**Background**

A firm rents arc welding robots to fabrication shops. Each unit goes to a new customer every few months, is set up by people who don't know it, and is knocked, dragged and covered in spatter. The firm needs a complete six-axis MIG/MAG set: arm on a pedestal, torch, wire feeder, spool holder and power source. Its own controller cabinets, with a 200 V servo supply, will drive the arm.

**Goals**

- Reach at least 1.3 m from the turning axis to the wrist centre, and turn through at least 300°.
- Carry a 6 kg tool whose centre of mass lies 100 mm ahead of the flange and 50 mm off its axis.
- Move the three main axes at 200°/s and the wrist axes at 380°/s.
- Return to a point within ±0.1 mm.
- Feed wire of 0.8 to 1.6 mm at up to 20 m/min from a 15 kg S300 spool (EN ISO 544).
- Weld at 450 A, 60% duty.
- Let the torch enter fixtures without its cable catching.
- Stop when the torch is struck, and hold the arm when power fails.

**Constraints**

- Power source: 380 V three-phase, 22 kW, IP23, liftable by hoist. With plugs fitted it must stand within 350 x 950 mm and 650 mm high.
- Complete set without wire: at most 350 kg.
- Floor anchors: four M16 on a 320 mm square. Tool flange: six M5 on a 76 mm circle.
- 400 sets a year. This is a middle-priced product: cost matters, but a robot that comes back broken costs more.
- The maker builds industrial robots. Its boring head reaches 100 mm, and its tumbler takes sheet pieces up to 300 mm long; longer ones are deburred by hand.

# The design

## What the load asks of each axis

The worst case is the arm stretched level with the 6 kg tool. I estimate 18 kg for the lower arm, 28 for the elbow with its drives, 6 for the feeder, 9 for the forearm and 3 for the wrist. About the shoulder that gives

(18 × 0.30 + 28 × 0.70 + 6 × 0.55 + 9 × 1.05 + 3 × 1.28 + 6 × 1.44) × 9.81 ≈ 490 N m.

Every kilogram beyond the shoulder costs torque there, so mass belongs low and close to the turning axis.

## Where the wire and the cables go

| Choice | Taken | Alternative | Why it loses |
|---|---|---|---|
| Torch cable | Through the roll axis and a hollow flange | Outside the forearm | A loop beside the wrist catches on fixtures |
| Feeder | Behind the elbow, on the roll axis | On the pedestal | The rolls would push wire through the whole length of the arm |
| Spool | Closed case on the turret | On the elbow | 16 kg at about 0.6 m adds 94 N m at the shoulder |
| Lower arm | One casting on the right | Fork | A second side needs a second bearing and blocks the space beside the drives |
| Shoulder | Motor alone | Balancing spring | It adds a wearing, loaded part to a machine that strangers service |

The links are 160 mm from turning axis to shoulder, 600 mm to the elbow, then 230 mm up and 637 mm forward to the wrist. Reach is 160 + 600 + √(230² + 637²) = 1,437 mm.

The 230 mm offset makes room. The roll motor lies 141 mm below the roll axis. It has about 4 mm to the elbow cap below it and 5 mm to the feeder above.

## Six drives

All motors are 200 V types, as the firm's cabinets need, and have spring-applied brakes, which hold the arm when power fails.

| Axis | Drive | Rated / peak, N m | Steady load, N m |
|---|---|---|---|
| J1 turn | 750 W, gears 17:63, hollow cycloidal 32.5:1 | 230 / 690 | acceleration only |
| J2 shoulder | 1.5 kW, cycloidal 126:1 | 410 / 1,020 | 490 stretched level |
| J3 elbow | 750 W, cycloidal 126:1 | 230 / 610 | about 135 |
| J4 roll | 200 W, belt 30:48, strain wave 50:1 | 30 / 90 | 11 |
| J5 bend | 100 W, belt 20:28, strain wave 50:1 | 15.5 / 34 | 11 |
| J6 twist | 100 W, belt, hypoid set 50:1 | 10 / 25 | 3 |

J2 is limited by its reducer: the motor could give 4.77 × 126 × 0.8 = 481 N m, the reducer 412. Peak torque leaves about 530 N m to accelerate the stretched arm. The steady load falls under 410 N m once the arm's line stands 34° off level. Long welds at full level stretch are therefore outside the continuous rating. To cure that, J2 needs a reducer of 145:1 rated for at least 540 N m, a tenth above the estimate; the present motor then gives 4.77 × 145 × 0.8 = 553 N m. The reducer costs more, and its seats in turret and lower arm must grow. They must be worked out from its maker's drawing, and so must the motor's place: a longer reducer pushes the motor outward, where it has 10 mm to the turret cover.

J1's motor stands beside the axis, so a tube of 49 mm bore can lead all lines up the middle. J5 and J6 have their motors in the forearm, with belts under a side cover. The hypoid pinion stops 30 mm short of the axis of its hollow wheel. That leaves a 44 mm bore for the 26 mm torch cable.

A 20 mm pin under the turret meets a block at ±171°. At J1's peak the block pushes with 690 / 0.135 = 5.1 kN. With a 36 mm lever the pin sees 234 MPa, and its S355 yields at 345, so the drive alone can't bend it. A crash at speed can, so the pin is mild and replaceable.

## Links and their joints

Base and turret are iron: they are stiff, and their weight hangs on no axis but J1. The four links beyond the shoulder are cast aluminium. The lower arm and elbow are heat treated, because they take the largest torques.

At the shoulder hub, twelve M8 on an 88 mm circle hold by friction: 12 × 24 kN × 0.15 × 0.044 m = 1,900 N m, against 1,020. The elbow's eight hold about 1,000 against 610. Hardened washers spread each screw's 24 kN over the aluminium at 175 MPa.

The elbow reducer's 94 mm spigot can be bored. Larger seats, such as the shoulder's 118 mm, are circled with an end mill and come out 0.08 mm wider. O-rings seal both reducers.

## Feeding the wire

A geared motor at 530 rpm drives two rolls through 18:36 teeth. The wire runs at a radius of 14.6 mm, so 265 rpm × 2π × 14.6 mm = 24 m/min. The wire and rolls are live, so their axles sit in blind holes of an 18 mm laminate plate, and the motor's shaft is insulated. Pressure arms flip off without losing their setting. Rolls are changed to suit the wire.

A collision sensor sits between the flange and the torch neck and opens the stop circuit. A laminate mount insulates the torch from the arm.

## A power source that survives the hire yard

Two finned heat sinks face each other and form a tunnel that starts at the rear fan. Transformer and chokes stand on the floor; control board, main capacitors and contactor lie on a deck above. This stacking keeps the case 300 mm wide.

At 500 A each of six diodes carries 500 / 6 = 83 A mean. The 95 mm² lead sees 500 × √0.6 = 387 A effective, or 4.1 A/mm².

Lifting eyes pull on 30 x 30 x 2 tubes welded into the end walls. At ten times the 52 kg weight, shared by two eyes, the bending moment is 148 N m. Over 1.16 cm³ at the drilled section that is 128 MPa.

## What the main pieces are made from

| Pieces | Material | Process at 400 sets | What it asks of the shape |
|---|---|---|---|
| Pedestal | S235 | Laser, saw, weld; top faced afterwards | Weld access, machining stock |
| Base, turret | Cast iron | Sand casting, milling | Draft, core openings |
| Lower arm, elbow, forearm, wrist | A356 | Sand casting, milling | Draft, about 3 mm stock on seats |
| Gears, wrist shaft | 16MnCr5 | Turning, hobbing, case hardening | Ground bores and tracks |
| Roll shaft, flange, spindle | 7075, C45 | Turning | Round forms |
| Brackets, lids, feeder case and door, source walls | Steel, 5052 | Laser, brake | Constant thickness, bend radii |
| Side panels | DC01 | Turret punching | Louvres from one tool |
| Arm covers, source front, spool case | ABS V0, ABS V0, PP V0 | Injection moulding | 3 mm walls, draft |
| Torch mount, feed plate | Phenolic laminate | Turning, milling | Threads in thick sections |
| Busbars | Copper | Laser, brake, tin | 100 mm² section |

Sand patterns suit this volume; a die-casting tool wouldn't be repaid. The moulds are harder to justify, but the covers slope on several sides, which folded sheet can follow only with welded corners. The feeder case and source panels are too long for the tumbler, so their edges are brushed.

Motors, reducers, hypoid set, bearings, belts, feed rolls, sockets and power modules are bought.

## Lines across moving joints

Motor and signal leads, the feeder's cable and the gas hose form a loose 34 mm bundle. It loops at shoulder and elbow and is clipped at both ends of each loop. The welding lead runs beside it. Both cross to the elbow in the quarter that the lower arm never sweeps. The wire has its own lined conduit.

## Building and servicing it

Pedestal, base and J1's reducer come first, then turret, J1's motor, shoulder drive and lower arm. The elbow is built aside with J3 and J4 and hung on the arm. Forearm and wrist follow, then harness, covers, torch, feeder and spool case. The power source is filled through its open sides and top.

Marks on both sides of each joint give the zero back after a repair. The feeder comes off for a roll-belt change. Spool, contact tip and nozzle are changed from outside.

## Check against the brief

| Target | Verdict |
|---|---|
| Reach 1.3 m, turn 300° | Met: 1.437 m, 340° |
| 6 kg tool | Missed for continuous work at full level stretch: J2 needs 490 N m, rated 410. The other axes are within rating |
| 200 and 380°/s | To be tested: the motors must reach 4,830 rpm at J2 with its 145:1 reducer, 4,200 rpm at J3 and 5,070 rpm at J4 |
| ±0.1 mm | To be tested |
| Wire, 20 m/min, S300 spool | Met: 24 m/min, with rolls, liners and tips to suit the wire; a 50 mm hub for the spool's 50.5 mm bore |
| 450 A at 60% | Conductors sized for 500 A; temperatures to be tested |
| Cable clear of fixtures | Missed: the cable is enclosed at the flange, but its arch stands about 29 mm out of the forearm, and the loops behind the feeder need room. The arch needs a smooth hood on the forearm, and J5 may then swing only 90° each way, as beyond that the torch leans back into the hood. It makes the forearm bulkier, and that the cable stays under it must be checked |
| Collision stop, holding brakes | Provided; holding torque and stopping distance to be tested |
| 380 V, 22 kW | To be tested: 450 A at 36.5 V is 16.4 kW at the arc, which leaves 5.6 kW for losses |
| IP23 | To be tested |
| Source lifted by hoist | The tubes hold, with 128 MPa at ten times its weight against a yield of 235; the welds are to be tested |
| Source 350 x 950 x 650 mm | Met: about 310 x 820 x 590 with eyes and with welding plugs front and rear |
| 350 kg | Estimated 298 kg; to be weighed |
| Anchor and tool patterns | Met: four holes for M16 on a 320 mm square, six M5 on a 76 mm circle |
| Middle price | Not costed; made and bought pieces must be priced before release |

Known weak spots:

- J2 to J6 have no hard stops and rely on software limits. After a wrongly set zero the arm could swing into someone, so J2 and J3 need hard stops; their strength must be worked out from the energy of arm and motor rotor at full speed, with the drive still pushing, and they may cost some swing.
- The harness loops are tight, about 72 mm in radius; their life must be tested.
- With the lower arm more than 25° back, the feeder can reach the turret hood, and in some other poses the torch can reach turret, pedestal and power source. Forbidden zones must be set in the firm's controller to prevent both, and they work only as long as the zeros are right.
- The arm's ABS covers will mark under spatter. Plain ABS and PP would also burn on once lit, so these covers are of the source front's ABS V0 and the spool case is of PP V0, a flame-retardant grade, both at a higher price.
- The J1 pin is too weak for a full-speed crash. By the masses above, the stretched arm carries about 380 J at 200°/s, which bends the pin by about 47° even with the drive off; at 56° it slips past the block. It needs a thicker pin or a buffer, sized with the drive still pushing and then tested.

The model below still lacks the larger J2 reducer, the cable hood with J5's shorter swing, the two hard stops and the stronger J1 stop. No set may be released without them.

design.py (build123d, millimetres) builds the pieces and their assembly, and ends with product, the parts list, where each made piece names the folder of its shop programs. Its other words: bodies: what moves as one, the first standing still; joins: how the copies of a body hold; joints: a tree, each at 0 in the pose drawn; holds_by: the pair that keeps a setting, or hand, or load; stops: copies that meet at the end of a range; couples: gears, screws, belts and cables; cables: drawn only; order: each copy with the way it comes from, and how far; show: about six seconds of the product at work; stands: false if it is held, hung or bolted down; mounted: what a wall, door or bench holds; along: threaded on before the wire is fixed; in_place: wound, tied or threaded where it sits; yearly: how many are made in a year; spec: the ratings, loads, sizes and flows of such a product; turn: leaves its place by turning; drives: what moves each axis; tools: tool points with their payload. Part 1 of 7:

FILE: design.py
"""Six-axis arc welding robot on its pedestal, with torch, wire feeder, spool case and power source."""

import math
from collections import namedtuple
from functools import cache

from build123d import *


# ---------------------------------------------------------------- axes and pose
PEDESTAL_H = 400
SHOULDER_X, SHOULDER_Z = 160, 450
LOWER_ARM_L, ELBOW_OFFSET, FOREARM_L = 600, 230, 637
TURN, LEAN, RAISE, BEND = -13, 37.5, 18, 77  # turret from the front, lower arm back from upright, forearm above level, wrist down
SOURCE_AT = (364, -205, 0)

# Frames of the links: x along the link, y along the shoulder and elbow axes, to the robot's left
BASE = Pos(0, 0, PEDESTAL_H)
TURRET = BASE * Rot(0, 0, TURN - 90)
ARM = TURRET * Pos(SHOULDER_X, 0, SHOULDER_Z) * Rot(0, -90 - LEAN, 0)
ELBOW = ARM * Pos(LOWER_ARM_L, 0, 0) * Rot(0, 90 + LEAN - RAISE, 0)
FORE = ELBOW * Pos(0, 0, ELBOW_OFFSET)
WRIST = FORE * Pos(FOREARM_L, 0, 0) * Rot(0, BEND, 0)
SOURCE = Pos(*SOURCE_AT)

# ---------------------------------------------------------------- shared features
DRAFT = math.tan(math.radians(1.2))
SHUT_OFF = math.tan(math.radians(3))  # lean of an edge along which a mould's halves shut on each other
SHELL = 3  # wall of the mouldings
COVE = SHELL / 2  # radius of their inside corners
LEAD_IN = 0.5
EDGE_BREAK = 0.4  # the mill takes so much off the cut edges that a hand meets
SLIP = 0.04  # a spigot is so much smaller than its seat
BORED_TO, MILLED_PLAY = 100, 0.08  # a seat too large for the boring head is circled with an end mill, and is so much wider
STOCK = 3  # left on cast faces that are machined
PITCH = {3: 0.5, 4: 0.7, 5: 0.8, 6: 1, 8: 1.25, 10: 1.5, 12: 1.75, 16: 2}
TAP_DRILL = {3: 2.5, 4: 3.3, 5: 4.2, 6: 5, 8: 6.8, 10: 8.5, 12: 10.2, 16: 14}
CLEAR = {3: 3.4, 4: 4.5, 5: 5.5, 6: 6.6, 8: 9, 10: 11, 12: 13.5, 16: 18}
COUNTERBORE = {3: 6.5, 4: 8, 5: 10, 6: 11, 8: 15, 10: 18}
CAP_HEAD = {3: 5.5, 4: 7, 5: 8.5, 6: 10, 8: 13, 10: 16, 12: 18, 16: 24}
BUTTON_HEAD = {3: 5.7, 4: 7.6, 5: 9.5, 6: 10.5, 8: 14}
STANDING = (Align.CENTER, Align.CENTER, Align.MIN)

# A set of like holes: they start on the plane and run against its normal. kind: drill, blind, tap, tap through, ream, blind ream, flat, seat
Holes = namedtuple("Holes", "plane spots d depth kind")


def up(z, x=0, y=0):
    return Plane((x, y, z), (1, 0, 0), (0, 0, 1))


def down(z, x=0, y=0):
    return Plane((x, y, z), (1, 0, 0), (0, 0, -1))


def left(y, x=0, z=0):
    """A face that looks to +y; its spots are (x, -z)."""
    return Plane((x, y, z), (1, 0, 0), (0, 1, 0))


def right(y, x=0, z=0):
    """A face that looks to -y; its spots are (x, z)."""
    return Plane((x, y, z), (1, 0, 0), (0, -1, 0))


def ahead(x, y=0, z=0):
    """A face that looks to +x; its spots are (y, z)."""
    return Plane((x, y, z), (0, 1, 0), (1, 0, 0))


def behind(x, y=0, z=0):
    """A face that looks to -x; its spots are (y, -z)."""
    return Plane((x, y, z), (0, 1, 0), (-1, 0, 0))


def polar(r, angle):
    return r * math.cos(math.radians(angle)), r * math.sin(math.radians(angle))


def ring(pcd, count, start=0):
    return [polar(pcd / 2, start + 360 * k / count) for k in range(count)]


def square(a, b=None):
    return [(i * a / 2, j * (b or a) / 2) for i, j in ((1, 1), (-1, 1), (-1, -1), (1, -1))]


def flip(spots):
    """The same spots, seen from the other side."""
    return [(u, -v) for u, v in spots]


def places(holes, lift=0):
    return [holes.plane.location * Pos(u, v, lift) for u, v in holes.spots]


def heads(frame, *sets, lift=0):
    """Where the screws of these holes bear: on their plane, or on the floor of a counterbore."""
    return [frame * at for holes in sets for at in places(holes, lift - holes.depth * (holes.kind == "flat"))]


def tapped(plane, spots, m, depth, through=False):
    return Holes(plane, spots, m, depth, "tap through" if through else "tap")


def drilled(plane, spots, d, depth):
    return Holes(plane, spots, d, depth, "drill")


def sunk(plane, spots, m, depth):
    return Holes(plane, spots, COUNTERBORE[m], depth, "flat")


def recess(plane, d, depth):
    return Holes(plane, [(0, 0)], d, depth, "flat")


def seat(plane, d, depth):
    return Holes(plane, [(0, 0)], d + MILLED_PLAY * (d > BORED_TO), depth, "seat")


def radial(r, angle, z):
    """A face on a cylinder about z, that looks outward."""
    return Plane((*polar(r, angle), z), z_dir=(*polar(1, angle), 0))


def blind(plane, d, depth):
    return Holes(plane, [(0, 0)], d, depth, "blind")


def pinned(plane, spots, d, depth):
    return Holes(plane, spots, d, depth, "blind ream")


def mark(plane):
    """A zero mark. Those on both sides of a joint are lined up to give its encoder the count of turns again"""
    return blind(plane, 2, 1)


def grease_port(plane, depth):
    """A passage and the thread of its plug."""
    return blind(plane, TAP_DRILL[8], depth), tapped(plane, [(0, 0)], 8, 12, True)


def revolved(profile):
    """A round body about z from its (radius, z) outline; a third number breaks that corner."""
    with BuildPart() as body:
        with BuildSketch(Plane.XZ):
            Polygon(*broken(profile), align=None)
        revolve(axis=Axis.Z)
    return body.part


def broken(profile):
    """An outline with the chamfers of its corners worked in."""
    out = []
    for k, corner in enumerate(profile):
        if len(corner) == 2:
            out.append(corner)
            continue
        at = Vector(*corner[:2])
        for other in (profile[k - 1], profile[(k + 1) % len(profile)]):
            point = at + (Vector(*other[:2]) - at).normalized() * corner[2]
            out.append((point.X, point.Y))
    return out


def bore(*sets):
    """Cuts sets of holes into the part that is being built."""
    for holes in sets:
        r, depth = holes.d / 2, holes.depth
        if holes.kind == "tap":
            core, floor = TAP_DRILL[holes.d] / 2, depth + 2 * PITCH[holes.d]
            section = [(0, 0), (r, 0), (r, -depth), (core, -depth), (core, -floor), (0, -floor - core * math.tan(math.radians(20)))]
        elif holes.kind.startswith("blind"):
            section = [(0, 0), (r, 0), (r, -depth), (0, -depth - r / math.tan(math.radians(59)))]
        elif holes.kind == "seat":
            section = [(0, 0), (r + LEAD_IN, 0), (r, -LEAD_IN), (r, -depth), (0, -depth)]
        else:
            section = [(0, 0), (r, 0), (r, -depth), (0, -depth)]
        cutter = revolved(section)
        with Locations(*places(holes)):
            add(cutter, mode=Mode.SUBTRACT)


def block(x0, x1, y0, y1, z0, z1, mode=Mode.ADD):
    with Locations((min(x0, x1), min(y0, y1), min(z0, z1))):
        Box(abs(x1 - x0), abs(y1 - y0), abs(z1 - z0), align=Align.MIN, mode=mode)


def rod(plane, d, z0, z1, d1=None, mode=Mode.ADD):
    """A cylinder, or a cone that ends d1 across, along the plane's normal."""
    with Locations(plane.offset(z0).location):
        if d1 is None:
            Cylinder(d / 2, z1 - z0, align=STANDING, mode=mode)
        else:
            Cone(d / 2, d1 / 2, z1 - z0, align=STANDING, mode=mode)


def outline(plane, corners, radius=0):
    """A sketch through corners, rounded by radius."""
    with BuildSketch(plane) as sketch:
        with BuildLine():
            if radius:
                FilletPolyline(*corners, radius=radius, close=True)
            else:
                Polyline(*corners, close=True)
        make_face()
    return sketch.sketch


def prism(plane, corners, depth, radius=0, mode=Mode.ADD):
    extrude(outline(plane, corners, radius), depth, dir=plane.z_dir, mode=mode)


def oblong(u0, u1, v0, v1):
    return [(u0, v0), (u1, v0), (u1, v1), (u0, v1)]


def faceted(corners, radius, wall=0, parting=None):
    """A convex body through corners, with rounded edges and draft from the parting; with wall, the room inside it."""
    with BuildPart() as body:
        ConvexPolyhedron(corners)
        facets = []
        for face in body.faces():
            normal, at = face.normal_at(), face.center()
            if parting and abs(normal.dot(parting.z_dir)) < DRAFT / 2:
                at -= parting.z_dir * (at - parting.origin).dot(parting.z_dir)
                facets += [Plane(at, z_dir=normal + parting.z_dir * lean) for lean in (DRAFT, -DRAFT)]
            else:
                facets.append(Plane(at, z_dir=normal))
        for facet in facets:
            if radius or parting or wall:
                split(bisect_by=facet.offset(-max(radius, wall + 1) if radius else -wall), keep=Keep.BOTTOM)
        if radius:
            offset(amount=max(radius - wall, 1))
    return body.part


def faced(plane, stock, parting):
    """Ends the body that is being built at a machined face; as cast, it has stock and draft there."""
    at = plane.origin - parting.z_dir * (plane.origin - parting.origin).dot(parting.z_dir)
    for lean in (DRAFT, -DRAFT) if stock else (0,):
        split(bisect_by=Plane(at + plane.z_dir * 1.5 * stock, z_dir=plane.z_dir + parting.z_dir * lean), keep=Keep.BOTTOM)


def inset(corners, by):
    """A counter-clockwise outline, moved inward."""
    out = []
    for k, corner in enumerate(corners):
        at = Vector(*corner)
        a, b = (at - Vector(*corners[k - 1])).normalized(), (Vector(*corners[(k + 1) % len(corners)]) - at).normalized()
        point = at + Vector(-a.Y - b.Y, a.X + b.X) * (by / (1 + a.dot(b)))
        out.append((point.X, point.Y))
    return out


def across(profile, *ys):
    """The corners of an (x, z) outline at each y."""
    return [(x, y, z) for y in ys for x, z in profile]


def upright(plan, *zs):
    """The corners of an (x, y) outline at each z."""
    return [(x, y, z) for z in zs for x, y in plan]


def both_sides(corners):
    return [(side * x, y, z) for side in (1, -1) for x, y, z in corners]


def octagon(half, flat):
    return [(half, -flat), (half, flat), (flat, half), (-flat, half), (-half, flat), (-half, -flat), (-flat, -half), (flat, -half)]


def turn(plane, profile, mode=Mode.ADD):
    """Adds a round body about the plane's normal."""
    add(plane.location * revolved(profile), mode=mode)


def tube(plane, d, inside, z0, z1, mode=Mode.ADD):
    turn(plane, oblong(inside / 2, d / 2, z0, z1), mode)


def slot(plane, spots, length, width, depth, angle=0):
    with BuildSketch(plane) as sketch:
        with Locations(*spots):
            SlotOverall(length, width, rotation=angle)
    extrude(sketch.sketch, depth, dir=-plane.z_dir, mode=Mode.SUBTRACT)


def notch_outline(plane, u, end, rim, width):
    past = rim + math.copysign(width, rim - end)
    flare = width / 2 + abs(past - end) * SHUT_OFF
    return outline(plane, [(u - flare, past), (u + flare, past), (u + width / 2, end), (u - width / 2, end)], 0.45 * width)


def notch(plane, u, end, rim, width, depth):
    """A cable notch in a moulding, open to its rim, so that the cover comes off with the cables in place; it runs along the plane's v."""
    extrude(notch_outline(plane, u, end, rim, width), depth, dir=-plane.z_dir, mode=Mode.SUBTRACT)


def on_plane(edges, plane):
    """Those of the edges that lie in the plane."""
    return edges.filter_by(lambda edge: all(abs(plane.to_local_coords(edge @ t).Z) < 0.01 for t in (0, 0.5, 1)))


def keyway(w, to, z0, z1):
    block(0, to, -w / 2, w / 2, z0, z1, Mode.SUBTRACT)


def fold(plane, path, t, depth):
    """Sheet t thick along path, its middle line, bent at an inside radius of t (1.5 t from 3 mm) and depth wide."""
    with BuildSketch(plane) as section:
        with BuildLine():
            FilletPolyline(*path, radius=(t if t < 3 else 1.5 * t) + t / 2)
        trace(line_width=t)
    extrude(section.sketch, depth, dir=plane.z_dir)


Gear = namedtuple("Gear", "module teeth")
BACKLASH = 0.06  # a gear, per mm of module


def pitch_r(gear):
    return gear.module * gear.teeth / 2


def tip_r(gear):
    return pitch_r(gear) + gear.module


def teeth(gear, z0, z1):
    """Cuts involute tooth gaps of 20 degrees into the blank; a tooth stands on +x."""
    r, pressure = pitch_r(gear), math.radians(20)
    base, root, out = r * math.cos(pressure), r - 1.25 * gear.module, tip_r(gear) + 0.2 * gear.module + 0.2

    def half_gap(at):
        roll = math.acos(min(1, base / at))
        return math.degrees((math.pi / 2 + BACKLASH) / gear.teeth + math.tan(roll) - roll - math.tan(pressure) + pressure)

    start = max(base, root + 0.3 * gear.module)
    flank = [polar(at, half_gap(at)) for at in (start, start + (out - start) * 0.4, out)]
    foot = [polar((root + start) / 2, 0.95 * half_gap(start)), polar(root, 0.6 * half_gap(start))]
    with BuildSketch(up(z0)) as gap:
        with BuildLine():
            ThreePointArc(*flank)
            ThreePointArc(*flip(flank))
            Line(flank[2], flip(flank)[2])
            Polyline(flank[0], *foot, *flip(foot[::-1]), flip(flank)[0])
        make_face()
    cutter = extrude(gap.sketch, z1 - z0, dir=(0, 0, 1), mode=Mode.PRIVATE)
    with PolarLocations(0, gear.teeth, 180 / gear.teeth):
        add(cutter, mode=Mode.SUBTRACT)


def meshing(driver, driven, direction):
    """The angle at which a gear stands in the teeth of its driver, which has a tooth on +x."""
    return direction + 180 + (direction * driver.teeth + 180) / driven.teeth


def thread(male, d, start, end, pitch=None):
    return {"male": male, "d": d, "pitch": pitch or PITCH[d], "from": list(start), "to": list(end)}


def threads(*sets):
    """The tapped holes among sets, as a list of threads."""
    return [thread(False, h.d, h.plane.from_local_coords((u, v, 0)), h.plane.from_local_coords((u, v, -h.depth))) for h in sets if h.kind.startswith("tap") for u, v in h.spots]


# ---------------------------------------------------------------- standard parts
def hex_socket(af, z0, z1):
    with BuildSketch(up(z0)) as sketch:
        RegularPolygon(af / 2, 6, major_radius=False)
    extrude(sketch.sketch, z1 - z0, mode=Mode.SUBTRACT)


@cache
def cap_screw(m, length):
    """ISO 4762"""
    with BuildPart() as part:
        turn(up(0), [(0, -length), (m / 2, -length, min(0.12 * m, 0.6)), (m / 2, 0), (CAP_HEAD[m] / 2, 0), (CAP_HEAD[m] / 2, m, m / 10), (0, m)])
        hex_socket(0.8 * m, 0.45 * m, m)
    return part.part


@cache
def button_screw(m, length):
    """ISO 7380"""
    with BuildPart() as part:
        turn(up(0), [(0, -length), (m / 2, -length, 0.12 * m), (m / 2, 0), (BUTTON_HEAD[m] / 2, 0), (BUTTON_HEAD[m] / 2, 0.1 * m), (0.4 * BUTTON_HEAD[m], 0.35 * m), (0.4 * m, 0.55 * m), (0, 0.55 * m)])
        hex_socket(0.6 * m, 0.2 * m, m)
    return part.part


@cache
def tapping_screw(d, length):
    with BuildPart() as part:
        turn(up(0), [(0, -length), (0.1 * d, -length), (d / 2, 0.8 * d - length), (d / 2, 0), (0.95 * d, 0), (0.95 * d, 0.48 * d), (0.62 * d, 0.83 * d), (0, 0.83 * d)])
        for a, b in ((0.5, 0.1), (0.1, 0.5)):
            block(-a * d, a * d, -b * d, b * d, 0.45 * d, d, Mode.SUBTRACT)
    return part.part


@cache
def set_screw(m, length):
    """ISO 4026"""
    with BuildPart() as part:
        turn(up(0), [(0, -length), (m / 2, -length, 0.12 * m), (m / 2, 0), (0, 0)])
        hex_socket(m / 2, -0.4 * length, 0)
    return part.part


@cache
def nut(m, af, height):
    with BuildPart() as part:
        with BuildSketch():
            RegularPolygon(af / 2, 6, major_radius=False)
            Circle(m / 2, mode=Mode.SUBTRACT)
        extrude(amount=height)
    return part.part


@cache
def lock_nut(m, af, height, top):
    """ISO 7040"""
    with BuildPart() as part:
        add(nut(m, af, height))
        turn(up(0), [(m / 2, height), (0.47 * af, height), (0.4 * af, top), (m / 2, top)])
    return part.part


@cache
def hex_bolt(m, length, af, head):
    """ISO 4017"""
    with BuildPart() as part:
        add(nut(m, af, head))
        turn(up(0), [(0, -length), (m / 2, -length, 0.6), (m / 2, head), (0, head)])
    return part.part


CLINCH_HOLE = 4.2


@cache
def clinch_nut():
    """Self-clinching nut M3"""
    with BuildPart() as part:
        turn(up(0), [(1.5, -0.9), (CLINCH_HOLE / 2, -0.9), (CLINCH_HOLE / 2, 0), (3.15, 0), (3.15, 1.5), (1.5, 1.5)])
    return part.part


@cache
def heat_insert():
    """M3 x 4"""
    with BuildPart() as part:
        tube(up(0), 4, 3, -4, 0)
    return part.part


@cache
def grommet(d, wall, rubber, lip):
    """For a hole d across, in a wall that lies under z = 0."""
    r = d / 2
    with BuildPart() as part:
        turn(up(0), [(r - rubber, -wall - 2), (r + lip, -wall - 2, 1), (r + lip, -wall), (r, -wall), (r, 0), (r + lip, 0), (r + lip, 2, 1), (r - rubber, 2)])
    return part.part


@cache
def collar(inside, outside, height):
    """A washer, shim, spacer, bearing ring or coil spring, standing on z = 0."""
    with BuildPart() as part:
        tube(up(0), outside, inside, 0, height)
    return part.part


@cache
def dowel(d, length):
    """ISO 2338"""
    with BuildPart() as part:
        turn(up(0), [(0, 0), (d / 2, 0, d / 10), (d / 2, length, d / 10), (0, length)])
    return part.part


@cache
def o_ring(inside, cord):
    with BuildPart() as part:
        Torus((inside + cord) / 2, cord / 2)
    return part.part


@cache
def lip_seal(shaft, outside, width):
    """DIN 3760 A"""
    r, big = shaft / 2, outside / 2
    with BuildPart() as part:
        turn(up(0), [(r + 1, 0), (big, 0, 0.5), (big, width), (big - 1.5, width), (big - 1.5, 1.5), (r + 2.5, 1.5), (r + 2, width - 1), (r, width - 1), (r, width - 2.5)])
    return part.part


EYE_THREAD = 13


@cache
def eye_bolt():
    """DIN 580 M8"""
    with BuildPart() as part:
        turn(up(0), [(0, -EYE_THREAD), (4, -EYE_THREAD, 0.6), (4, 0), (10, 0), (10, 3), (7, 7), (0, 7)])
        with Locations((0, 0, 20)):
            Torus(14, 4, rotation=(90, 0, 0))
    return part.part


@cache
def shoulder_screw(d, length, m, tail):
    """ISO 7379; its shoulder stands on z = 0."""
    with BuildPart() as part:
        turn(up(length), [(0, -length - tail), (m / 2, -length - tail, 0.6), (m / 2, -length), (d / 2 - 0.02, -length), (d / 2 - 0.02, 0.05), (0.8 * d, 0.05), (0.8 * d, 0.7 * d, 0.6), (0, 0.7 * d)])
        hex_socket(d / 2, length + 0.3 * d, length + d)
    return part.part


@cache
def panel_socket(d, height, m, tail):
    """A round socket or gland that screws into a wall: its body stands on z = 0."""
    with BuildPart() as part:
        turn(up(0), [(0.36 * m, -tail), (m / 2, -tail, 0.5), (m / 2, 0), (d / 2, 0), (d / 2, 4, 1), (0.42 * d, 4), (0.42 * d, height, 1), (0.36 * m, height)])
    return part.part


LEAD_D, CONDUIT_D = 18, 11  # welding lead of 95 mm2, and the wire's conduit
PALM_T, LUG_MOUTH = 4, (48, 0, 9.3)


@cache
def cable_lug():
    """Tubular lug for 95 mm2 and an M8 screw: its palm lies on z = 0, and the lead leaves along +x"""
    end, _, height = LUG_MOUTH
    with BuildPart() as part:
        prism(up(0), oblong(-12, 22, -12.5, 12.5), PALM_T, 6)
        turn(ahead(0, 0, height), [(0, 14), (LEAD_D / 2, 14, 4), (LEAD_D / 2, end), (6.75, end), (6.75, 24), (0, 24)])
        bore(drilled(up(PALM_T), [(0, 0)], 8.4, PALM_T))
    return part.part


# ---------------------------------------------------------------- servo motors: flange on z = 0, shaft to +z
Servo = namedtuple("Servo", "name flange flange_t pcd m pilot shaft shaft_l collar key stator brake encoder grams")
SERVO_1500 = Servo("AC servo motor 1.5 kW 200 V 4.77 N m, 130 flange, with 24 V brake and 17-bit encoder", 130, 12, 145, 8, 110, 22, 45, 0, 6, 95, 35, 28, 7600)
SERVO_750 = Servo("AC servo motor 750 W 200 V 2.39 N m, 80 flange, with oil seal, 24 V brake and 17-bit encoder", 80, 8, 90, 5, 70, 16, 34, 20, 5, 78, 34, 28, 3400)
SERVO_200 = Servo("AC servo motor 200 W 200 V 0.64 N m, 60 flange, with 24 V brake and 17-bit encoder", 60, 7, 70, 5, 50, 11, 28, 0, 4, 56, 34, 26, 1300)
SERVO_100 = Servo("AC servo motor 100 W 200 V 0.32 N m, 40 flange, with 24 V brake and 17-bit encoder", 40, 6, 46, 3, 30, 8, 23, 0, 3, 50, 28, 22, 560)
PILOT_H, KEY_H = 2.5, 2
SMALL_KEY, SMALL_KEY_TO, SMALL_KEYWAY_TO = 2, 4.8, 5  # DIN 6885 key on a shaft of 8
SHORT_SHAFT = 13  # the J5 motor's shaft ends in its pulley, 3 short of the J6 belt
SIDE_SOCKET = left(SERVO_1500.flange / 2, 0, -SERVO_1500.stator - SERVO_1500.brake / 2)  # the J2 motor's power socket points down, where the cover has room for its plug
SOCKET_M, SOCKET_H = 23, 14


def key_height(width):
    return min(KEY_H, 0.4 * width)


def servo_holes(servo):
    spots = ring(servo.pcd, 4, 45)
    return tapped(up(0), spots, servo.m, servo.flange_t, True) if servo is SERVO_100 else drilled(down(-servo.flange_t), spots, CLEAR[servo.m], servo.flange_t)


def shaft_end(servo):
    return tapped(up(servo.shaft_l), [(0, 0)], 5, 16)


def servo_frame(servo, z0, z1):
    prism(up(z0), octagon(servo.flange / 2 - 0.5, 0.2 * servo.flange), z1 - z0, 0.08 * servo.flange)


@cache
def servo_stator(servo):
    with BuildPart() as part:
        prism(up(-servo.flange_t), octagon(servo.flange / 2, 0.42 * servo.flange), servo.flange_t)
        servo_frame(servo, -servo.stator, -servo.flange_t)
        turn(up(0), [(0, 0), ((servo.pilot - SLIP) / 2, 0), ((servo.pilot - SLIP) / 2, PILOT_H, 0.4), (0, PILOT_H)])
        rod(up(0), servo.flange / 2 + 1, 7.9 - servo.stator, -11.9, mode=Mode.SUBTRACT)
        rod(up(0), servo.shaft + 3.1, -servo.stator, PILOT_H, mode=Mode.SUBTRACT)
        bore(servo_holes(servo))
    return part.part


@cache
def servo_rotor(servo, length=None):
    length, large = length or servo.shaft_l, servo.shaft > 14
    with BuildPart() as part:
        turn(up(0), [(0, 0), (servo.shaft / 2 - 0.01, 0), (servo.shaft / 2 - 0.01, length, 0.5), (0, length)])
        rod(up(0), servo.shaft + 3, -servo.stator - servo.brake - 8, max(servo.collar, PILOT_H))
        rod(up(0), servo.flange / 2, 8 - servo.stator, -12)
        block(servo.shaft / 2 - 2, servo.shaft / 2 + key_height(servo.key), -servo.key / 2 + 0.01, servo.key / 2 - 0.01, max(servo.collar + 1, 12 if large else 4), length - 1)
        if large:
            bore(shaft_end(servo))
    return part.part


def power_socket(servo):
    return Vector(0.38 * servo.flange, 0, -servo.stator - servo.brake - 10)


def encoder_socket(servo):
    return Vector(0, 0.45 * servo.flange, -servo.stator - servo.brake - servo.encoder / 2)


@cache
def servo_brake(servo):
    back = -servo.stator - servo.brake
    with BuildPart() as part:
        servo_frame(servo, back, -servo.stator)
        rod(up(0), servo.shaft + 3.1, back, 0, mode=Mode.SUBTRACT)
        if servo is SERVO_1500:
            rod(SIDE_SOCKET, SOCKET_M, -2, SOCKET_H)
        else:
            rod(up(0, power_socket(servo).X), 0.17 * servo.flange, power_socket(servo).Z, back)
    return part.part


def angled_plug():
    """Its lead leaves along +x."""
    with BuildPart() as part:
        turn(up(0), [(SOCKET_M / 2, 4), (14, 4, 1), (14, 20, 1), (12, 20), (12, 40, 3), (0, 40), (0, SOCKET_H), (SOCKET_M / 2, SOCKET_H)])
        rod(ahead(0, 0, 29), 17, 0, 42)
    return part.part


@cache
def servo_encoder(servo):
    back, r = -servo.stator - servo.brake, 0.28 * servo.flange
    with BuildPart() as part:
        rod(left(0, 0, encoder_socket(servo).Z), 0.14 * servo.flange, 0, encoder_socket(servo).Y)
        turn(up(back), [(0, -servo.encoder), (r, -servo.encoder, 2), (r, 0), (0, 0)])
        rod(up(back), servo.shaft + 4, -9, 0, mode=Mode.SUBTRACT)
    return part.part


# ---------------------------------------------------------------- cycloidal reducers of shoulder and elbow: the case bears on z = 0, output to +z
Cycloid = namedtuple("Cycloid", "name d flange_t body_d body_l spigot out_d out_l pcd m out_pcd out_n sleeve servo wall grams")
SHOULDER_GEAR = Cycloid("cycloidal reducer size 42N, 126:1, 412 N m, with main bearings and input gear", 159, 24, 130, 57, 118, 110, 63, 146, 6, 88, 12, 35, SERVO_1500, 22, 6300)
ELBOW_GEAR = Cycloid("cycloidal reducer size 25N, 126:1, 245 N m, with main bearings and input gear", 133, 20, 110, 54, 94, 92, 60, 122, 5, 70, 8, 28, SERVO_750, 20, 3800)
CYCLOID_RATIO, SPIGOT_H, CORD = 126, 5, 2


def case_holes(gear):
    return drilled(up(gear.flange_t), ring(gear.pcd, 12), CLEAR[gear.m], gear.flange_t)


def output_holes(gear):
    return tapped(up(gear.out_l), ring(gear.out_pcd, gear.out_n), 8, 18)


def output_pins(gear):
    """Two pins clock the link, and share the torque in a crash."""
    return pinned(up(gear.out_l), ring(gear.out_pcd - 18, 2, 180 / gear.out_n), 8, 10)


def stem_end(gear):
    return gear.servo.shaft_l - gear.wall + 17


@cache
def cycloid_case(gear):
    r, inner = (gear.spigot - SLIP) / 2, gear.out_d / 2 + 0.05
    with BuildPart() as part:
        turn(up(0), [(r - 8, 0.3 - SPIGOT_H), (r, 0.3 - SPIGOT_H, 0.4), (r, 0), (gear.d / 2, 0, 0.5), (gear.d / 2, gear.flange_t, 1), (gear.body_d / 2, gear.flange_t), (gear.body_d / 2, gear.body_l, 1), (inner, gear.body_l), (inner, 34), (inner + 3, 34), (inner + 3, 6), (r - 8, 6)])
        tube(up(0), gear.spigot + 1, gear.spigot - 1.6 * CORD, -3.6, -0.9, Mode.SUBTRACT)
        bore(case_holes(gear), mark(radial(gear.body_d / 2, 90, gear.body_l - 3)))
    return part.part


@cache
def cycloid_output(gear):
    r, neck = (gear.out_d - SLIP) / 2, stem_end(gear) - 12.9
    with BuildPart() as part:
        turn(up(0), [(gear.sleeve / 2 + 0.05, 6.1), (r + 3, 6.1), (r + 3, 33.9), (r, 33.9), (r, gear.out_l, 0.5), (8.05, gear.out_l), (8.05, neck), (gear.sleeve / 2 + 0.05, neck)])
        bore(output_holes(gear), output_pins(gear))
    return part.part


@cache
def cycloid_input(gear):
    servo, end = gear.servo, stem_end(gear)
    with BuildPart() as part:
        turn(up(0), [(servo.shaft / 2, 5 - gear.wall), (gear.sleeve / 2, 5 - gear.wall, 1), (gear.sleeve / 2, end - 13), (8, end - 13), (8, end), (2.75, end), (2.75, end - 17), (servo.shaft / 2, end - 17)])
        block(0, servo.shaft / 2 + KEY_H + 0.3, -servo.key / 2, servo.key / 2, -gear.wall, end - 17, Mode.SUBTRACT)
        if servo.collar:
            rod(up(-gear.wall), servo.shaft + 3.4, 0, servo.collar + 0.3, mode=Mode.SUBTRACT)
    return part.part


def gear_seats(gear, face, seal_d):
    """What a housing needs for the reducer on its -y face: spigot seat, seal seat, passage and screw holes."""
    return seat(face, gear.spigot, SPIGOT_H), seat(face.offset(-SPIGOT_H), seal_d, 7), recess(face.offset(-SPIGOT_H - 7), gear.sleeve + 5, gear.wall - 15), tapped(face, ring(gear.pcd, 12), gear.m, 13)


def motor_seats(servo, face):
    return seat(face, servo.pilot, 4), tapped(face, ring(servo.pcd, 4, 45), servo.m, 2 * servo.m if servo.m < 8 else 15)


# ---------------------------------------------------------------- toothed belts and pulleys (HTD)
Pulley = namedtuple("Pulley", "pitch teeth bore width key hub flanges", defaults=[0, 2])
SET_ANGLES = (60, -60)  # from the keyway
GROOVE_WIDTH, GROOVE_CENTRE = 0.6, 0.11  # in pitches: a tooth gap, and the middle of its round under the tips


def pulley_r(pulley):
    """Over the teeth."""
    return pulley.pitch * (pulley.teeth / math.pi / 2 - 0.12)


def grooves(pulley, z0, z1):
    """Round-bottomed tooth gaps."""
    with BuildSketch(up(z0)) as gaps:
        with PolarLocations(pulley_r(pulley) + (0.5 - GROOVE_CENTRE) * pulley.pitch, pulley.teeth):
            SlotCenterToCenter(pulley.pitch, GROOVE_WIDTH * pulley.pitch)
    extrude(gaps.sketch, z1 - z0, mode=Mode.SUBTRACT)


def pulley_screws(pulley):
    """The key drives; two set screws in the hub, or under the teeth, keep the pulley in its place."""
    m, length = (3, 4) if pulley.pitch < 5 else (4, 8)
    z = pulley.width - 0.8 + pulley.hub / 2 if pulley.hub else pulley.width / 2
    return [tapped(radial(pulley.bore / 2 + length, angle, z), [(0, 0)], m, length + 0.4, True) for angle in SET_ANGLES]


@cache
def flanged_pulley(pulley, screwed=True):
    """The pulleys of a long belt have two flanges. Those of a short one have one each, and the two face each other."""
    r, end = pulley_r(pulley), pulley.width - 0.8
    with BuildPart() as part:
        turn(up(0), [(pulley.bore / 2, 0), (r + 2, 0), (r + 2, 0.8), (r, 0.8), (r, end), (pulley.bore / 2, end)])
        grooves(pulley, 0.8, pulley.width)
        if pulley.flanges == 2:
            tube(up(0), 2 * (r + 2), pulley.bore + 4, end, pulley.width)
        if pulley.hub:
            tube(up(end), pulley.bore + 7.8, pulley.bore, 0, pulley.hub)
        keyway(pulley.key, pulley.bore / 2 + key_height(pulley.key) + 0.3, 0, end + pulley.hub)
        for screw in pulley_screws(pulley) if screwed else ():
            rod(screw.plane, screw.d, -screw.depth, r, mode=Mode.SUBTRACT)
    return part.part


def belt(small, large, distance, width):
    """The belt's back, round a pulley at the origin and one on +x; its teeth are left off."""
    with BuildPart() as part:
        with BuildSketch():
            for back, mode in ((0.35 * small.pitch, Mode.ADD), (0, Mode.SUBTRACT)):
                a, b = pulley_r(small) + back, pulley_r(large) + back
                angle = 90 + math.degrees(math.asin((b - a) / distance))
                near, far = polar(a, angle), (distance + polar(b, angle)[0], polar(b, angle)[1])
                with BuildLine():
                    Line(near, far)
                    ThreePointArc(far, (distance + b, 0), *flip([far]))
                    Line(*flip([far, near]))
                    ThreePointArc(*flip([near]), (-a, 0), near)
                make_face(mode=mode)
        extrude(amount=width)
    return part.part


# ---------------------------------------------------------------- pedestal
FLOOR_PLATE, TOP_PLATE, PLATE_T = 390, 300, 25
COLUMN, COLUMN_WALL, COLUMN_R = 200, 8, 24
TOP_T, TOP_ISLAND = PLATE_T - 1, 87  # the top plate is faced after welding, all but its middle under the hollow base
COLUMN_L = PEDESTAL_H - PLATE_T - TOP_T
GUSSET_T, FOOT_GUSSET, HEAD_GUSSET = 10, (86, 155), (42, 105)
ANCHOR_HOLES = drilled(up(PLATE_T), square(320), CLEAR[16], PLATE_T)
BASE_BOLTS = square(244)
TOP_PLATE_HOLES = tapped(up(TOP_T), BASE_BOLTS, 16, TOP_T, True)
BASE_PINS = pinned(up(TOP_T), [(130, 95), (-130, 95)], 9.98, 12)  # they locate the robot
VENT = recess(up(PLATE_T), 40, PLATE_T)
HOLDING_HOLES = drilled(up(PLATE_T), square(60), CLEAR[8], PLATE_T)  # for the mill's screws


def pedestal_plate(size, t, *holes):
    with BuildPart() as part:
        with BuildSketch():
            RectangleRounded(size, size, 3)
        extrude(amount=t)
        bore(*holes)
    return part.part


def make_floor_plate():
    return pedestal_plate(FLOOR_PLATE, PLATE_T, ANCHOR_HOLES, VENT, HOLDING_HOLES)


def make_top_plate():
    with BuildPart() as part:
        add(pedestal_plate(TOP_PLATE, TOP_T))
        prism(up(0), square(TOP_ISLAND), PLATE_T)
        bore(TOP_PLATE_HOLES, BASE_PINS, VENT, HOLDING_HOLES)
    return part.part


@cache
def floor_anchor():
    """Its sleeve in the concrete is left off."""
    with BuildPart() as part:
        turn(up(0), [(0, -PLATE_T), (8.5, -PLATE_T), (8.5, 0), (15, 0), (15, 3), (12, 3), (12, 19, 1.5), (0, 19)])
        hex_socket(14, 10, 19)
    return part.part


def make_column():
    with BuildPart() as part:
        with BuildSketch():
            RectangleRounded(COLUMN, COLUMN, COLUMN_R)
            RectangleRounded(COLUMN - 2 * COLUMN_WALL, COLUMN - 2 * COLUMN_WALL, COLUMN_R - COLUMN_WALL, mode=Mode.SUBTRACT)
        extrude(amount=COLUMN_L)
    return part.part


def gusset(reach, height):
    with BuildPart() as part:
        prism(up(0), [(10, 0), (reach, 0), (reach, 6), (6, height), (0, height), (0, 10)], GUSSET_T)
    return part.part


@cache
def make_foot_gusset():
    return gusset(*FOOT_GUSSET)


@cache
def make_head_gusset():
    return gusset(*HEAD_GUSSET)


# ---------------------------------------------------------------- base (its front looks to -y) and J1
BASE_H, BASE_D0, BASE_D1, BASE_WALL, BASE_ROOF = 215, 298, 236, 24, 40
FOOT, FOOT_T, FOOT_GAP, FOOT_RELIEF = 284, 15, 104, 3
BOX_W, BOX_Y = 140, 162
BOX_FACE = Plane((0, BOX_Y - 110 * DRAFT, 110), (1, 0, 0), (0, 1, DRAFT))  # connector box
BOX_WINDOW = oblong(-44, 44, -62, 62)
BOX_HOLES = tapped(BOX_FACE, square(106, 140), 5, 9)
FOOT_HOLES = drilled(up(FOOT_T), BASE_BOLTS, CLEAR[16], FOOT_T)
FOOT_PIN_HOLES = Holes(up(FOOT_T), BASE_PINS.spots, 10.05, FOOT_T, "ream")
BASE_EYE_HOLE = tapped(up(FOOT_T), [(-130, -99)], 8, FOOT_T, True)
BASE_FLAT = Plane((0, -139, 0), (1, 0, 0), (0, -1, 0.08))
BASE_FRONT_TAP = tapped(BASE_FLAT, [(0, 135)], 5, 10)
NECK_D, NECK_TOP, NECK_SPIGOT, NECK_PCD = 222, 272, 182, 204
TURN_OUT_D, TURN_OUT_Z, TURN_RATIO = 176, 278, 32.5
TUBE_D, TUBE_BORE, TUBE_FLANGE, TUBE_Z, TUBE_TOP = 55, 49, 84, 199, 330
NECK_SEAT = seat(up(BASE_H), NECK_SPIGOT, 6)
NECK_TAPS = tapped(up(BASE_H), ring(NECK_PCD, 8), 8, 20)
NECK_HOLES = (drilled(up(NECK_TOP), NECK_TAPS.spots, CLEAR[8], NECK_TOP - BASE_H), sunk(up(NECK_TOP), NECK_TAPS.spots, 8, 9))
TUBE_SEAT = seat(up(BASE_H - 6), TUBE_FLANGE, BASE_H - 6 - TUBE_Z)
TUBE_WAY = recess(up(TUBE_Z), 50, TUBE_Z - BASE_H + BASE_ROOF)
TUBE_TAPS = tapped(up(TUBE_Z), ring(70, 3), 4, 9)
TUBE_HOLES = drilled(up(TUBE_Z + 4), TUBE_TAPS.spots, CLEAR[4], 4)
TUBE_RING_SEAT = recess(up(TUBE_Z), 59, 0.75 * CORD)  # O-rings on the tube and on the reducer's spigot keep the grease in
DRAIN_ANGLE, DRAIN_R, DRAIN_Z = -67.5, 76, 203
TURN_OUTLET = grease_port(radial(120.5, DRAIN_ANGLE, DRAIN_Z), 120.5 - DRAIN_R + 2)
TURN_DRAIN = blind(up(BASE_H - 6, *polar(DRAIN_R, DRAIN_ANGLE)), 5, BASE_H - 6 - DRAIN_Z)
TURN_MARK_ANGLE = 112.5
STOP_R, STOP_ANGLE, STOP_SWING, STOP_D = 135, 10, 171, 20
STOP_PIN_Z, STOP_ROOT_Z, STOP_SOCKET = 241, 287, 50
BLOCK_X, BLOCK_Y, BLOCK_W, BLOCK_FOOT, BLOCK_H = (-60, 40), 131, 30, 14, 46
BLOCK_NOSE = [polar(STOP_R, STOP_ANGLE - 90 + side * STOP_SWING)[0] - side * STOP_D / 2 for side in (1, -1)]
BLOCK_PROFILE = [(BLOCK_X[0], 0), (BLOCK_X[1], 0), (BLOCK_X[1], BLOCK_FOOT), (BLOCK_NOSE[0], BLOCK_FOOT), *((x, BLOCK_H) for x in BLOCK_NOSE), (BLOCK_NOSE[1], BLOCK_FOOT), (BLOCK_X[0], BLOCK_FOOT)]
BLOCK_TAPS = tapped(up(BASE_H, 0, BLOCK_Y), [(-49, 0), (22, 0)], 10, 24)
BLOCK_PIN_SEAT = pinned(BLOCK_TAPS.plane, [(2, 0)], 11.98, 16)
BLOCK_HOLES = (drilled(up(BLOCK_FOOT), BLOCK_TAPS.spots, CLEAR[10], BLOCK_FOOT), Holes(up(BLOCK_FOOT), BLOCK_PIN_SEAT.spots, 12.05, BLOCK_FOOT, "ream"))


def base_body(wall, z0, z1):
    """The cone with its flat front, and the box behind it."""
    def d(z):
        return BASE_D0 + (BASE_D1 - BASE_D0) * z / BASE_H - 2 * wall

    with BuildPart() as body:
        rod(up(0), d(z0), z0, z1, d(z1))
        split(bisect_by=Plane((0, wall - 139, 0), z_dir=(0, -1, 0.08)), keep=Keep.BOTTOM)
        add(faceted(upright(oblong(-BOX_W / 2, BOX_W / 2, 0, BOX_Y), -60, BASE_H + 40), 6, wall, up(0)))
        block(-FOOT, FOOT, -FOOT, FOOT, z0, z1, Mode.INTERSECT)
    return body.part


def base_skin(stock=0):
    with BuildPart() as body:
        add(base_body(0, 0, BASE_H + stock))
        with BuildSketch():
            RectangleRounded(FOOT, FOOT, 18)
        extrude(amount=FOOT_T, taper=2)
        rod(up(0, 0, -114), 27, 120, BASE_H + stock, 23)
        if stock:
            extrude(body.faces().sort_by(Axis.Z)[0], stock)
    return body.part


def base_room(below=0):
    with BuildPart() as body:
        add(base_body(BASE_WALL, -below, BASE_H - BASE_ROOF))
        prism(BOX_FACE.offset(-BASE_WALL - 6), BOX_WINDOW, BASE_WALL + 12, 8)
    return body.part


def make_base():
    with BuildPart() as part:
        add(base_skin())
        add(base_room(), mode=Mode.SUBTRACT)
        block(-FOOT_GAP / 2, FOOT_GAP / 2, -FOOT, FOOT, 0, FOOT_RELIEF, Mode.SUBTRACT)
        block(-FOOT, FOOT, -FOOT_GAP / 2, FOOT_GAP / 2, 0, FOOT_RELIEF, Mode.SUBTRACT)
        bore(FOOT_HOLES, FOOT_PIN_HOLES, BASE_EYE_HOLE, BASE_FRONT_TAP, NECK_SEAT, NECK_TAPS, TUBE_SEAT, TUBE_WAY, TUBE_RING_SEAT, TUBE_TAPS, BOX_HOLES, *TURN_OUTLET, TURN_DRAIN, BLOCK_TAPS, BLOCK_PIN_SEAT)
    return part.part


def block_outline():
    return outline(right(-BLOCK_W / 2), BLOCK_PROFILE, 5.2)


def make_stop_block():
    with BuildPart() as part:
        extrude(block_outline(), BLOCK_W, dir=(0, 1, 0))
        bore(*BLOCK_HOLES)
    return part.part


CONNECTOR_T = 3  # connector plate and battery pack
CONNECTOR_SCREWS = drilled(up(CONNECTOR_T), BOX_HOLES.spots, CLEAR[5], CONNECTOR_T)
MOTOR_SOCKET_Y, MOTOR_SOCKET_WINDOW, MOTOR_SOCKET_T = -41, (82, 35), 5.5  # heavy-duty connector, size 16 B
MOTOR_SOCKET_TAPS = tapped(up(CONNECTOR_T, 0, MOTOR_SOCKET_Y), square(103, 32), 4, CONNECTOR_T, True)
ENCODER_SOCKET = drilled(up(CONNECTOR_T), [(-24, 2)], 25.4, CONNECTOR_T)
WELD_GLANDS = drilled(up(CONNECTOR_T), [(-22, 42), (22, 42)], 25.4, CONNECTOR_T)
BATTERY_SCREWS = drilled(up(CONNECTOR_T), [(10, 2), (30, 2)], CLEAR[4], CONNECTOR_T)
BASE_EARTH = drilled(up(CONNECTOR_T), [(0, 25)], CLEAR[5], CONNECTOR_T)
BATTERY_TAPS = tapped(up(0), BATTERY_SCREWS.spots, 4, 8)


def make_connector_plate():
    with BuildPart() as part:
        with BuildSketch():
            RectangleRounded(120, 156, 6)
        extrude(amount=CONNECTOR_T)
        prism(up(0, 0, MOTOR_SOCKET_Y), square(*MOTOR_SOCKET_WINDOW), CONNECTOR_T, 2, Mode.SUBTRACT)
        bore(CONNECTOR_SCREWS, MOTOR_SOCKET_TAPS, ENCODER_SOCKET, WELD_GLANDS, BATTERY_SCREWS, BASE_EARTH)
    return part.part


def motor_socket():
    with BuildPart() as part:
        prism(up(0), square(113, 43), MOTOR_SOCKET_T, 3)
        prism(up(0), square(93, 42), 29, 5)
        prism(up(-18), inset(square(*MOTOR_SOCKET_WINDOW), 1), 18, 2)
        prism(up(14), square(84, 34), 15, 2, Mode.SUBTRACT)
        bore(drilled(up(MOTOR_SOCKET_T), MOTOR_SOCKET_TAPS.spots, CLEAR[4], MOTOR_SOCKET_T))
    return part.part


def battery_pack():
    with BuildPart() as part:
        block(2, 38, -14, 18, -40, 0)
        bore(BATTERY_TAPS)
    return part.part


CABLE_TUBE = [(TUBE_BORE / 2, TUBE_Z - 1.2, 0.5), (27, TUBE_Z - 1.2, 0.3), (27, TUBE_Z), ((TUBE_FLANGE - SLIP) / 2, TUBE_Z, 0.5), ((TUBE_FLANGE - SLIP) / 2, TUBE_Z + 4, 0.5), (TUBE_D / 2, TUBE_Z + 4), (TUBE_D / 2, TUBE_TOP, 1), (TUBE_BORE / 2, TUBE_TOP, 1)]


def make_cable_tube():
    with BuildPart() as part:
        turn(up(0), CABLE_TUBE)
        bore(TUBE_HOLES)
    return part.part


# The J1 motor stands on the turret and drives the reducer's input sleeve through a spur pair
CENTRE_GEAR, TURN_PINION = Gear(2, 63), Gear(2, 17)
TURN_MOTOR_X, DECK_Z = -pitch_r(CENTRE_GEAR) - pitch_r(TURN_PINION), 324
WHEEL_Z, WHEEL_T, WHEEL_BORE, PINION_T = 290, 12, 64, 15
TURN_SPOTS = [polar(78, side * angle) for side in (1, -1) for angle in (55, 80, 105, 130)]
TURN_TAPS = tapped(up(TURN_OUT_Z), TURN_SPOTS, 8, 19)
TURN_PIN_HOLE = pinned(up(TURN_OUT_Z), [(78, 0)], 8, 10)
SLEEVE_TAPS = tapped(up(WHEEL_Z), ring(78, 6), 5, 10, True)
WHEEL_HOLES = drilled(up(WHEEL_T), SLEEVE_TAPS.spots, CLEAR[5], WHEEL_T)
WHEEL_BLANK = [(WHEEL_BORE / 2, 0, 0.5), (tip_r(CENTRE_GEAR), 0), (tip_r(CENTRE_GEAR), WHEEL_T), (WHEEL_BORE / 2, WHEEL_T, 0.5)]
PINION_BLANK = [(SERVO_750.shaft / 2, 0, 0.3), (tip_r(TURN_PINION), 0), (tip_r(TURN_PINION), PINION_T), (SERVO_750.shaft / 2, PINION_T, 0.3)]
KEYWAY_TO = SERVO_750.shaft / 2 + KEY_H + 0.3


def turn_case():
    r, inner = (NECK_SPIGOT - SLIP) / 2, TURN_OUT_D / 2 + 0.05
    with BuildPart() as part:
        turn(up(0), [(r - 8, BASE_H - 5), (r, BASE_H - 5, 0.5), (r, BASE_H), (NECK_D / 2, BASE_H, 2), (NECK_D / 2, NECK_TOP, 1), (inner, NECK_TOP), (inner, 255), (inner + 4, 255), (inner + 4, 222), (r - 8, 222)])
        tube(up(BASE_H), NECK_SPIGOT + 1, NECK_SPIGOT - 1.6 * CORD, -3.6, -0.9, Mode.SUBTRACT)
        bore(*NECK_HOLES, mark(radial(NECK_D / 2, TURN_MARK_ANGLE, NECK_TOP - 4)))
    return part.part


def turn_output():
    r = (TURN_OUT_D - SLIP) / 2
    with BuildPart() as part:
        turn(up(0), [(36.05, 222.1), (r + 4, 222.1), (r + 4, 254.9), (r, 254.9), (r, TURN_OUT_Z, 0.5), (33.05, TURN_OUT_Z), (33.05, 250), (36.05, 250)])
        bore(TURN_TAPS, TURN_PIN_HOLE)
    return part.part


def turn_input():
    with BuildPart() as part:
        turn(up(0), [(29, 225), (36, 225), (36, 249.9), (33, 249.9), (33, TURN_OUT_Z + 0.1), (46, TURN_OUT_Z + 0.1), (46, WHEEL_Z), ((WHEEL_BORE - SLIP) / 2, WHEEL_Z), ((WHEEL_BORE - SLIP) / 2, WHEEL_Z + 6, 0.5), (29, WHEEL_Z + 6)])
        bore(SLEEVE_TAPS)
    return part.part


def make_centre_gear():
    with BuildPart() as part:
        turn(up(0), WHEEL_BLANK)
        teeth(CENTRE_GEAR, 0, WHEEL_T)
        bore(WHEEL_HOLES)
    return part.part


def make_turn_pinion():
    with BuildPart() as part:
        turn(up(0), PINION_BLANK)
        teeth(TURN_PINION, 0, PINION_T)
        keyway(SERVO_750.key, KEYWAY_TO, 0, PINION_T)
    return part.part


# ---------------------------------------------------------------- turret
TURRET_Z, TURRET_D, TURRET_TOP, TURRET_WALL = 274, 226, 535, 14
TURRET_PROFILE = [(135, 284), (186, 284), (252, 386), (252, 517), (234, TURRET_TOP), (78, TURRET_TOP), (60, 517), (60, 385)]
TURRET_SIDE, SEAM_Y, LIP_H, LIP_IN = -18, 65, 10, 5.3
SHOULDER_FACE = right(-21, SHOULDER_X, SHOULDER_Z)
SHOULDER_MOTOR_FACE = left(SHOULDER_GEAR.wall - 21, SHOULDER_X, SHOULDER_Z)
TURN_MOTOR_FACE = up(DECK_Z, TURN_MOTOR_X)
SHOULDER_SEATS = gear_seats(SHOULDER_GEAR, SHOULDER_FACE, 52)
SHOULDER_MOTOR_SEATS = motor_seats(SERVO_1500, SHOULDER_MOTOR_FACE)
SHOULDER_MOTOR_BED = outline(SHOULDER_MOTOR_FACE.offset(STOCK), octagon(66, 57), 11)
TURN_MOTOR_SEATS = motor_seats(SERVO_750, TURN_MOTOR_FACE)
TURN_SEAT = seat(down(TURRET_Z), TURN_OUT_D, TURN_OUT_Z - TURRET_Z)
WHEEL_ROOM = recess(down(TURN_OUT_Z), 136, 31)
TUBE_SEAL_SEAT = seat(down(TURN_OUT_Z + 31), 72, 8)
TUBE_PASSAGE = recess(down(TURN_OUT_Z + 39), 60, 8)

PINION_ROOM = recess(up(DECK_Z - 4, TURN_MOTOR_X), 46, 36.5)
TURN_HOLES = drilled(down(TURN_OUT_Z), TURN_SPOTS, CLEAR[8], DECK_Z - TURN_OUT_Z)
TURN_SINKS = sunk(up(DECK_Z), TURN_SPOTS, 8, 12)
HOOD_PLAN = [(-135, -40), (-115, -60), (58, -60), (58, 60), (-115, 60), (-135, 40)]
PAD_X = -8
PILLAR_TAPS = tapped(up(DECK_Z), [(-30, 42), (-30, -42)], 6, 9)
TURRET_EYE_SEAT = Holes(up(TURRET_TOP), [(217, -3)], 21, 2, "flat")
TURRET_EYE_HOLE = tapped(up(TURRET_TOP - 2), TURRET_EYE_SEAT.spots, 8, 16)
LEDGE_Z, LEDGE_Y, BEAM_X, BEAM_Y0 = 304, 140, (42, -98), 116
LEDGE_HOLES = drilled(down(LEDGE_Z), flip([(x, 128) for x in BEAM_X]), CLEAR[8], 18)
LEDGE_SINKS = sunk(up(DECK_Z), flip(LEDGE_HOLES.spots), 8, 6)
LEAD_NOTCH_X, LEAD_NOTCH_Y, LEAD_NOTCH_Z, LEAD_NOTCH_W = (46, 88), 30, 420, 20  # open to the rim, so J2's leads are laid in with their plugs on
TURRET_PIN_HOLE = pinned(down(TURN_OUT_Z), flip(TURN_PIN_HOLE.spots), 8.05, 12)
TURRET_MARK = mark(radial(TURRET_D / 2, TURN_MARK_ANGLE + 90, TURRET_Z + 4))
STOP_BOSS = [(84, 280), (158, 280), (158, 344), (84, 344)]  # inside, round the socket of the stop pin
STOP_SPOT_FACE = recess(down(STOP_ROOT_Z - 5, *polar(STOP_R, STOP_ANGLE)), 28, 5)
STOP_SEAT = seat(STOP_SPOT_FACE.plane.offset(-STOP_SPOT_FACE.depth), STOP_D, STOP_SOCKET)
STOP_L = STOP_ROOT_Z + STOP_SOCKET - STOP_PIN_Z
TURN_STOP = [(0, 0), (STOP_D / 2 - SLIP, 0, 1), (STOP_D / 2 - SLIP, STOP_L, 1), (0, STOP_L)]
# Each of J1 to J3 has an inlet and an outlet for its grease
TURN_INLET = grease_port(radial(TURRET_D / 2, -30, 298), 48)
SHOULDER_VENT, SHOULDER_VENT_Y = (19, 40), -9
SHOULDER_OUTLET = grease_port(up(TURRET_TOP, SHOULDER_X + SHOULDER_VENT[0], SHOULDER_VENT_Y), TURRET_TOP - SHOULDER_Z - SHOULDER_VENT[1] + 2)
SHOULDER_DRAIN = blind(SHOULDER_FACE.offset(-SPIGOT_H), 5, SHOULDER_VENT_Y - SHOULDER_FACE.origin.Y - SPIGOT_H)._replace(spots=[SHOULDER_VENT])
LIP = outline(left(SEAM_Y + LIP_H), flip(inset(TURRET_PROFILE, LIP_IN)), 3)


def on_wall(k, along, y, depth=0):
    """A plane on the k-th wall of the turret's profile, leaning with its draft."""
    a, b = (Vector(x, 0, z) for x, z in (TURRET_PROFILE[k], TURRET_PROFILE[(k + 1) % len(TURRET_PROFILE)]))
    out = Vector((b - a).Z, 0, -(b - a).X).normalized()
    return Plane(a + (b - a) * along + Vector(0, y, 0) - out * y * DRAFT, z_dir=out + Vector(0, DRAFT, 0)).offset(-depth)


COVER_SCREWS_AT = [(1, 0.74), (4, 0.5), (6, 0.5)]
COVER_HOLES = [drilled(on_wall(k, along, SEAM_Y + 5.5), [(0, 0)], CLEAR[4], SHELL + 0.5) for k, along in COVER_SCREWS_AT]
COVER_TAPS = [tapped(on_wall(k, along, SEAM_Y + 5.5, 3.5), [(0, 0)], 4, 12, True) for k, along in COVER_SCREWS_AT]


def turret_skin(stock=0):
    parting = left(0)
    with BuildPart() as body:
        add(faceted(across(TURRET_PROFILE, TURRET_SIDE, SEAM_Y + 30), 6, parting=parting))
        split(bisect_by=left(SEAM_Y + LIP_H + stock), keep=Keep.BOTTOM)
        rod(SHOULDER_FACE, SHOULDER_GEAR.d + 4, -6, stock, SHOULDER_GEAR.d + 2)
        with BuildPart():
            rod(up(0), TURRET_D, TURRET_Z - 10, DECK_Z)
            faced(up(DECK_Z - 3.5), 1, parting)
            faced(down(TURRET_Z), stock, parting)
        add(faceted(across([(56, 286), (150, 286), (150, 330), (66, 400), (56, 400)], TURRET_SIDE + 2, 50), 4, parting=parting))
        deck = faceted(upright([(-138, -42), (-117, -63), (PAD_X, -63), (PAD_X, 63), (-117, 63), (-138, 42)], 292, DECK_Z + 5), 0, parting=parting)
        add(deck if stock else split(deck, up(DECK_Z), Keep.BOTTOM, Mode.PRIVATE))
        add(faceted(upright([(-116, 30), (60, 30), (60, LEDGE_Y), (-116, LEDGE_Y)], LEDGE_Z - 6, DECK_Z - 2), 0, parting=parting))
    return body.part


def turret_room():
    with BuildPart() as body:
        add(faceted(across(TURRET_PROFILE, SHOULDER_MOTOR_FACE.origin.Y + STOCK - TURRET_WALL, SEAM_Y + 60), 18, TURRET_WALL, left(0)))
        add(faceted(across(STOP_BOSS, TURRET_SIDE, 50), 6, parting=left(0)), mode=Mode.SUBTRACT)
    return body.part


def make_turn_stop():
    with BuildPart() as part:
        turn(up(0), TURN_STOP)
    return part.part
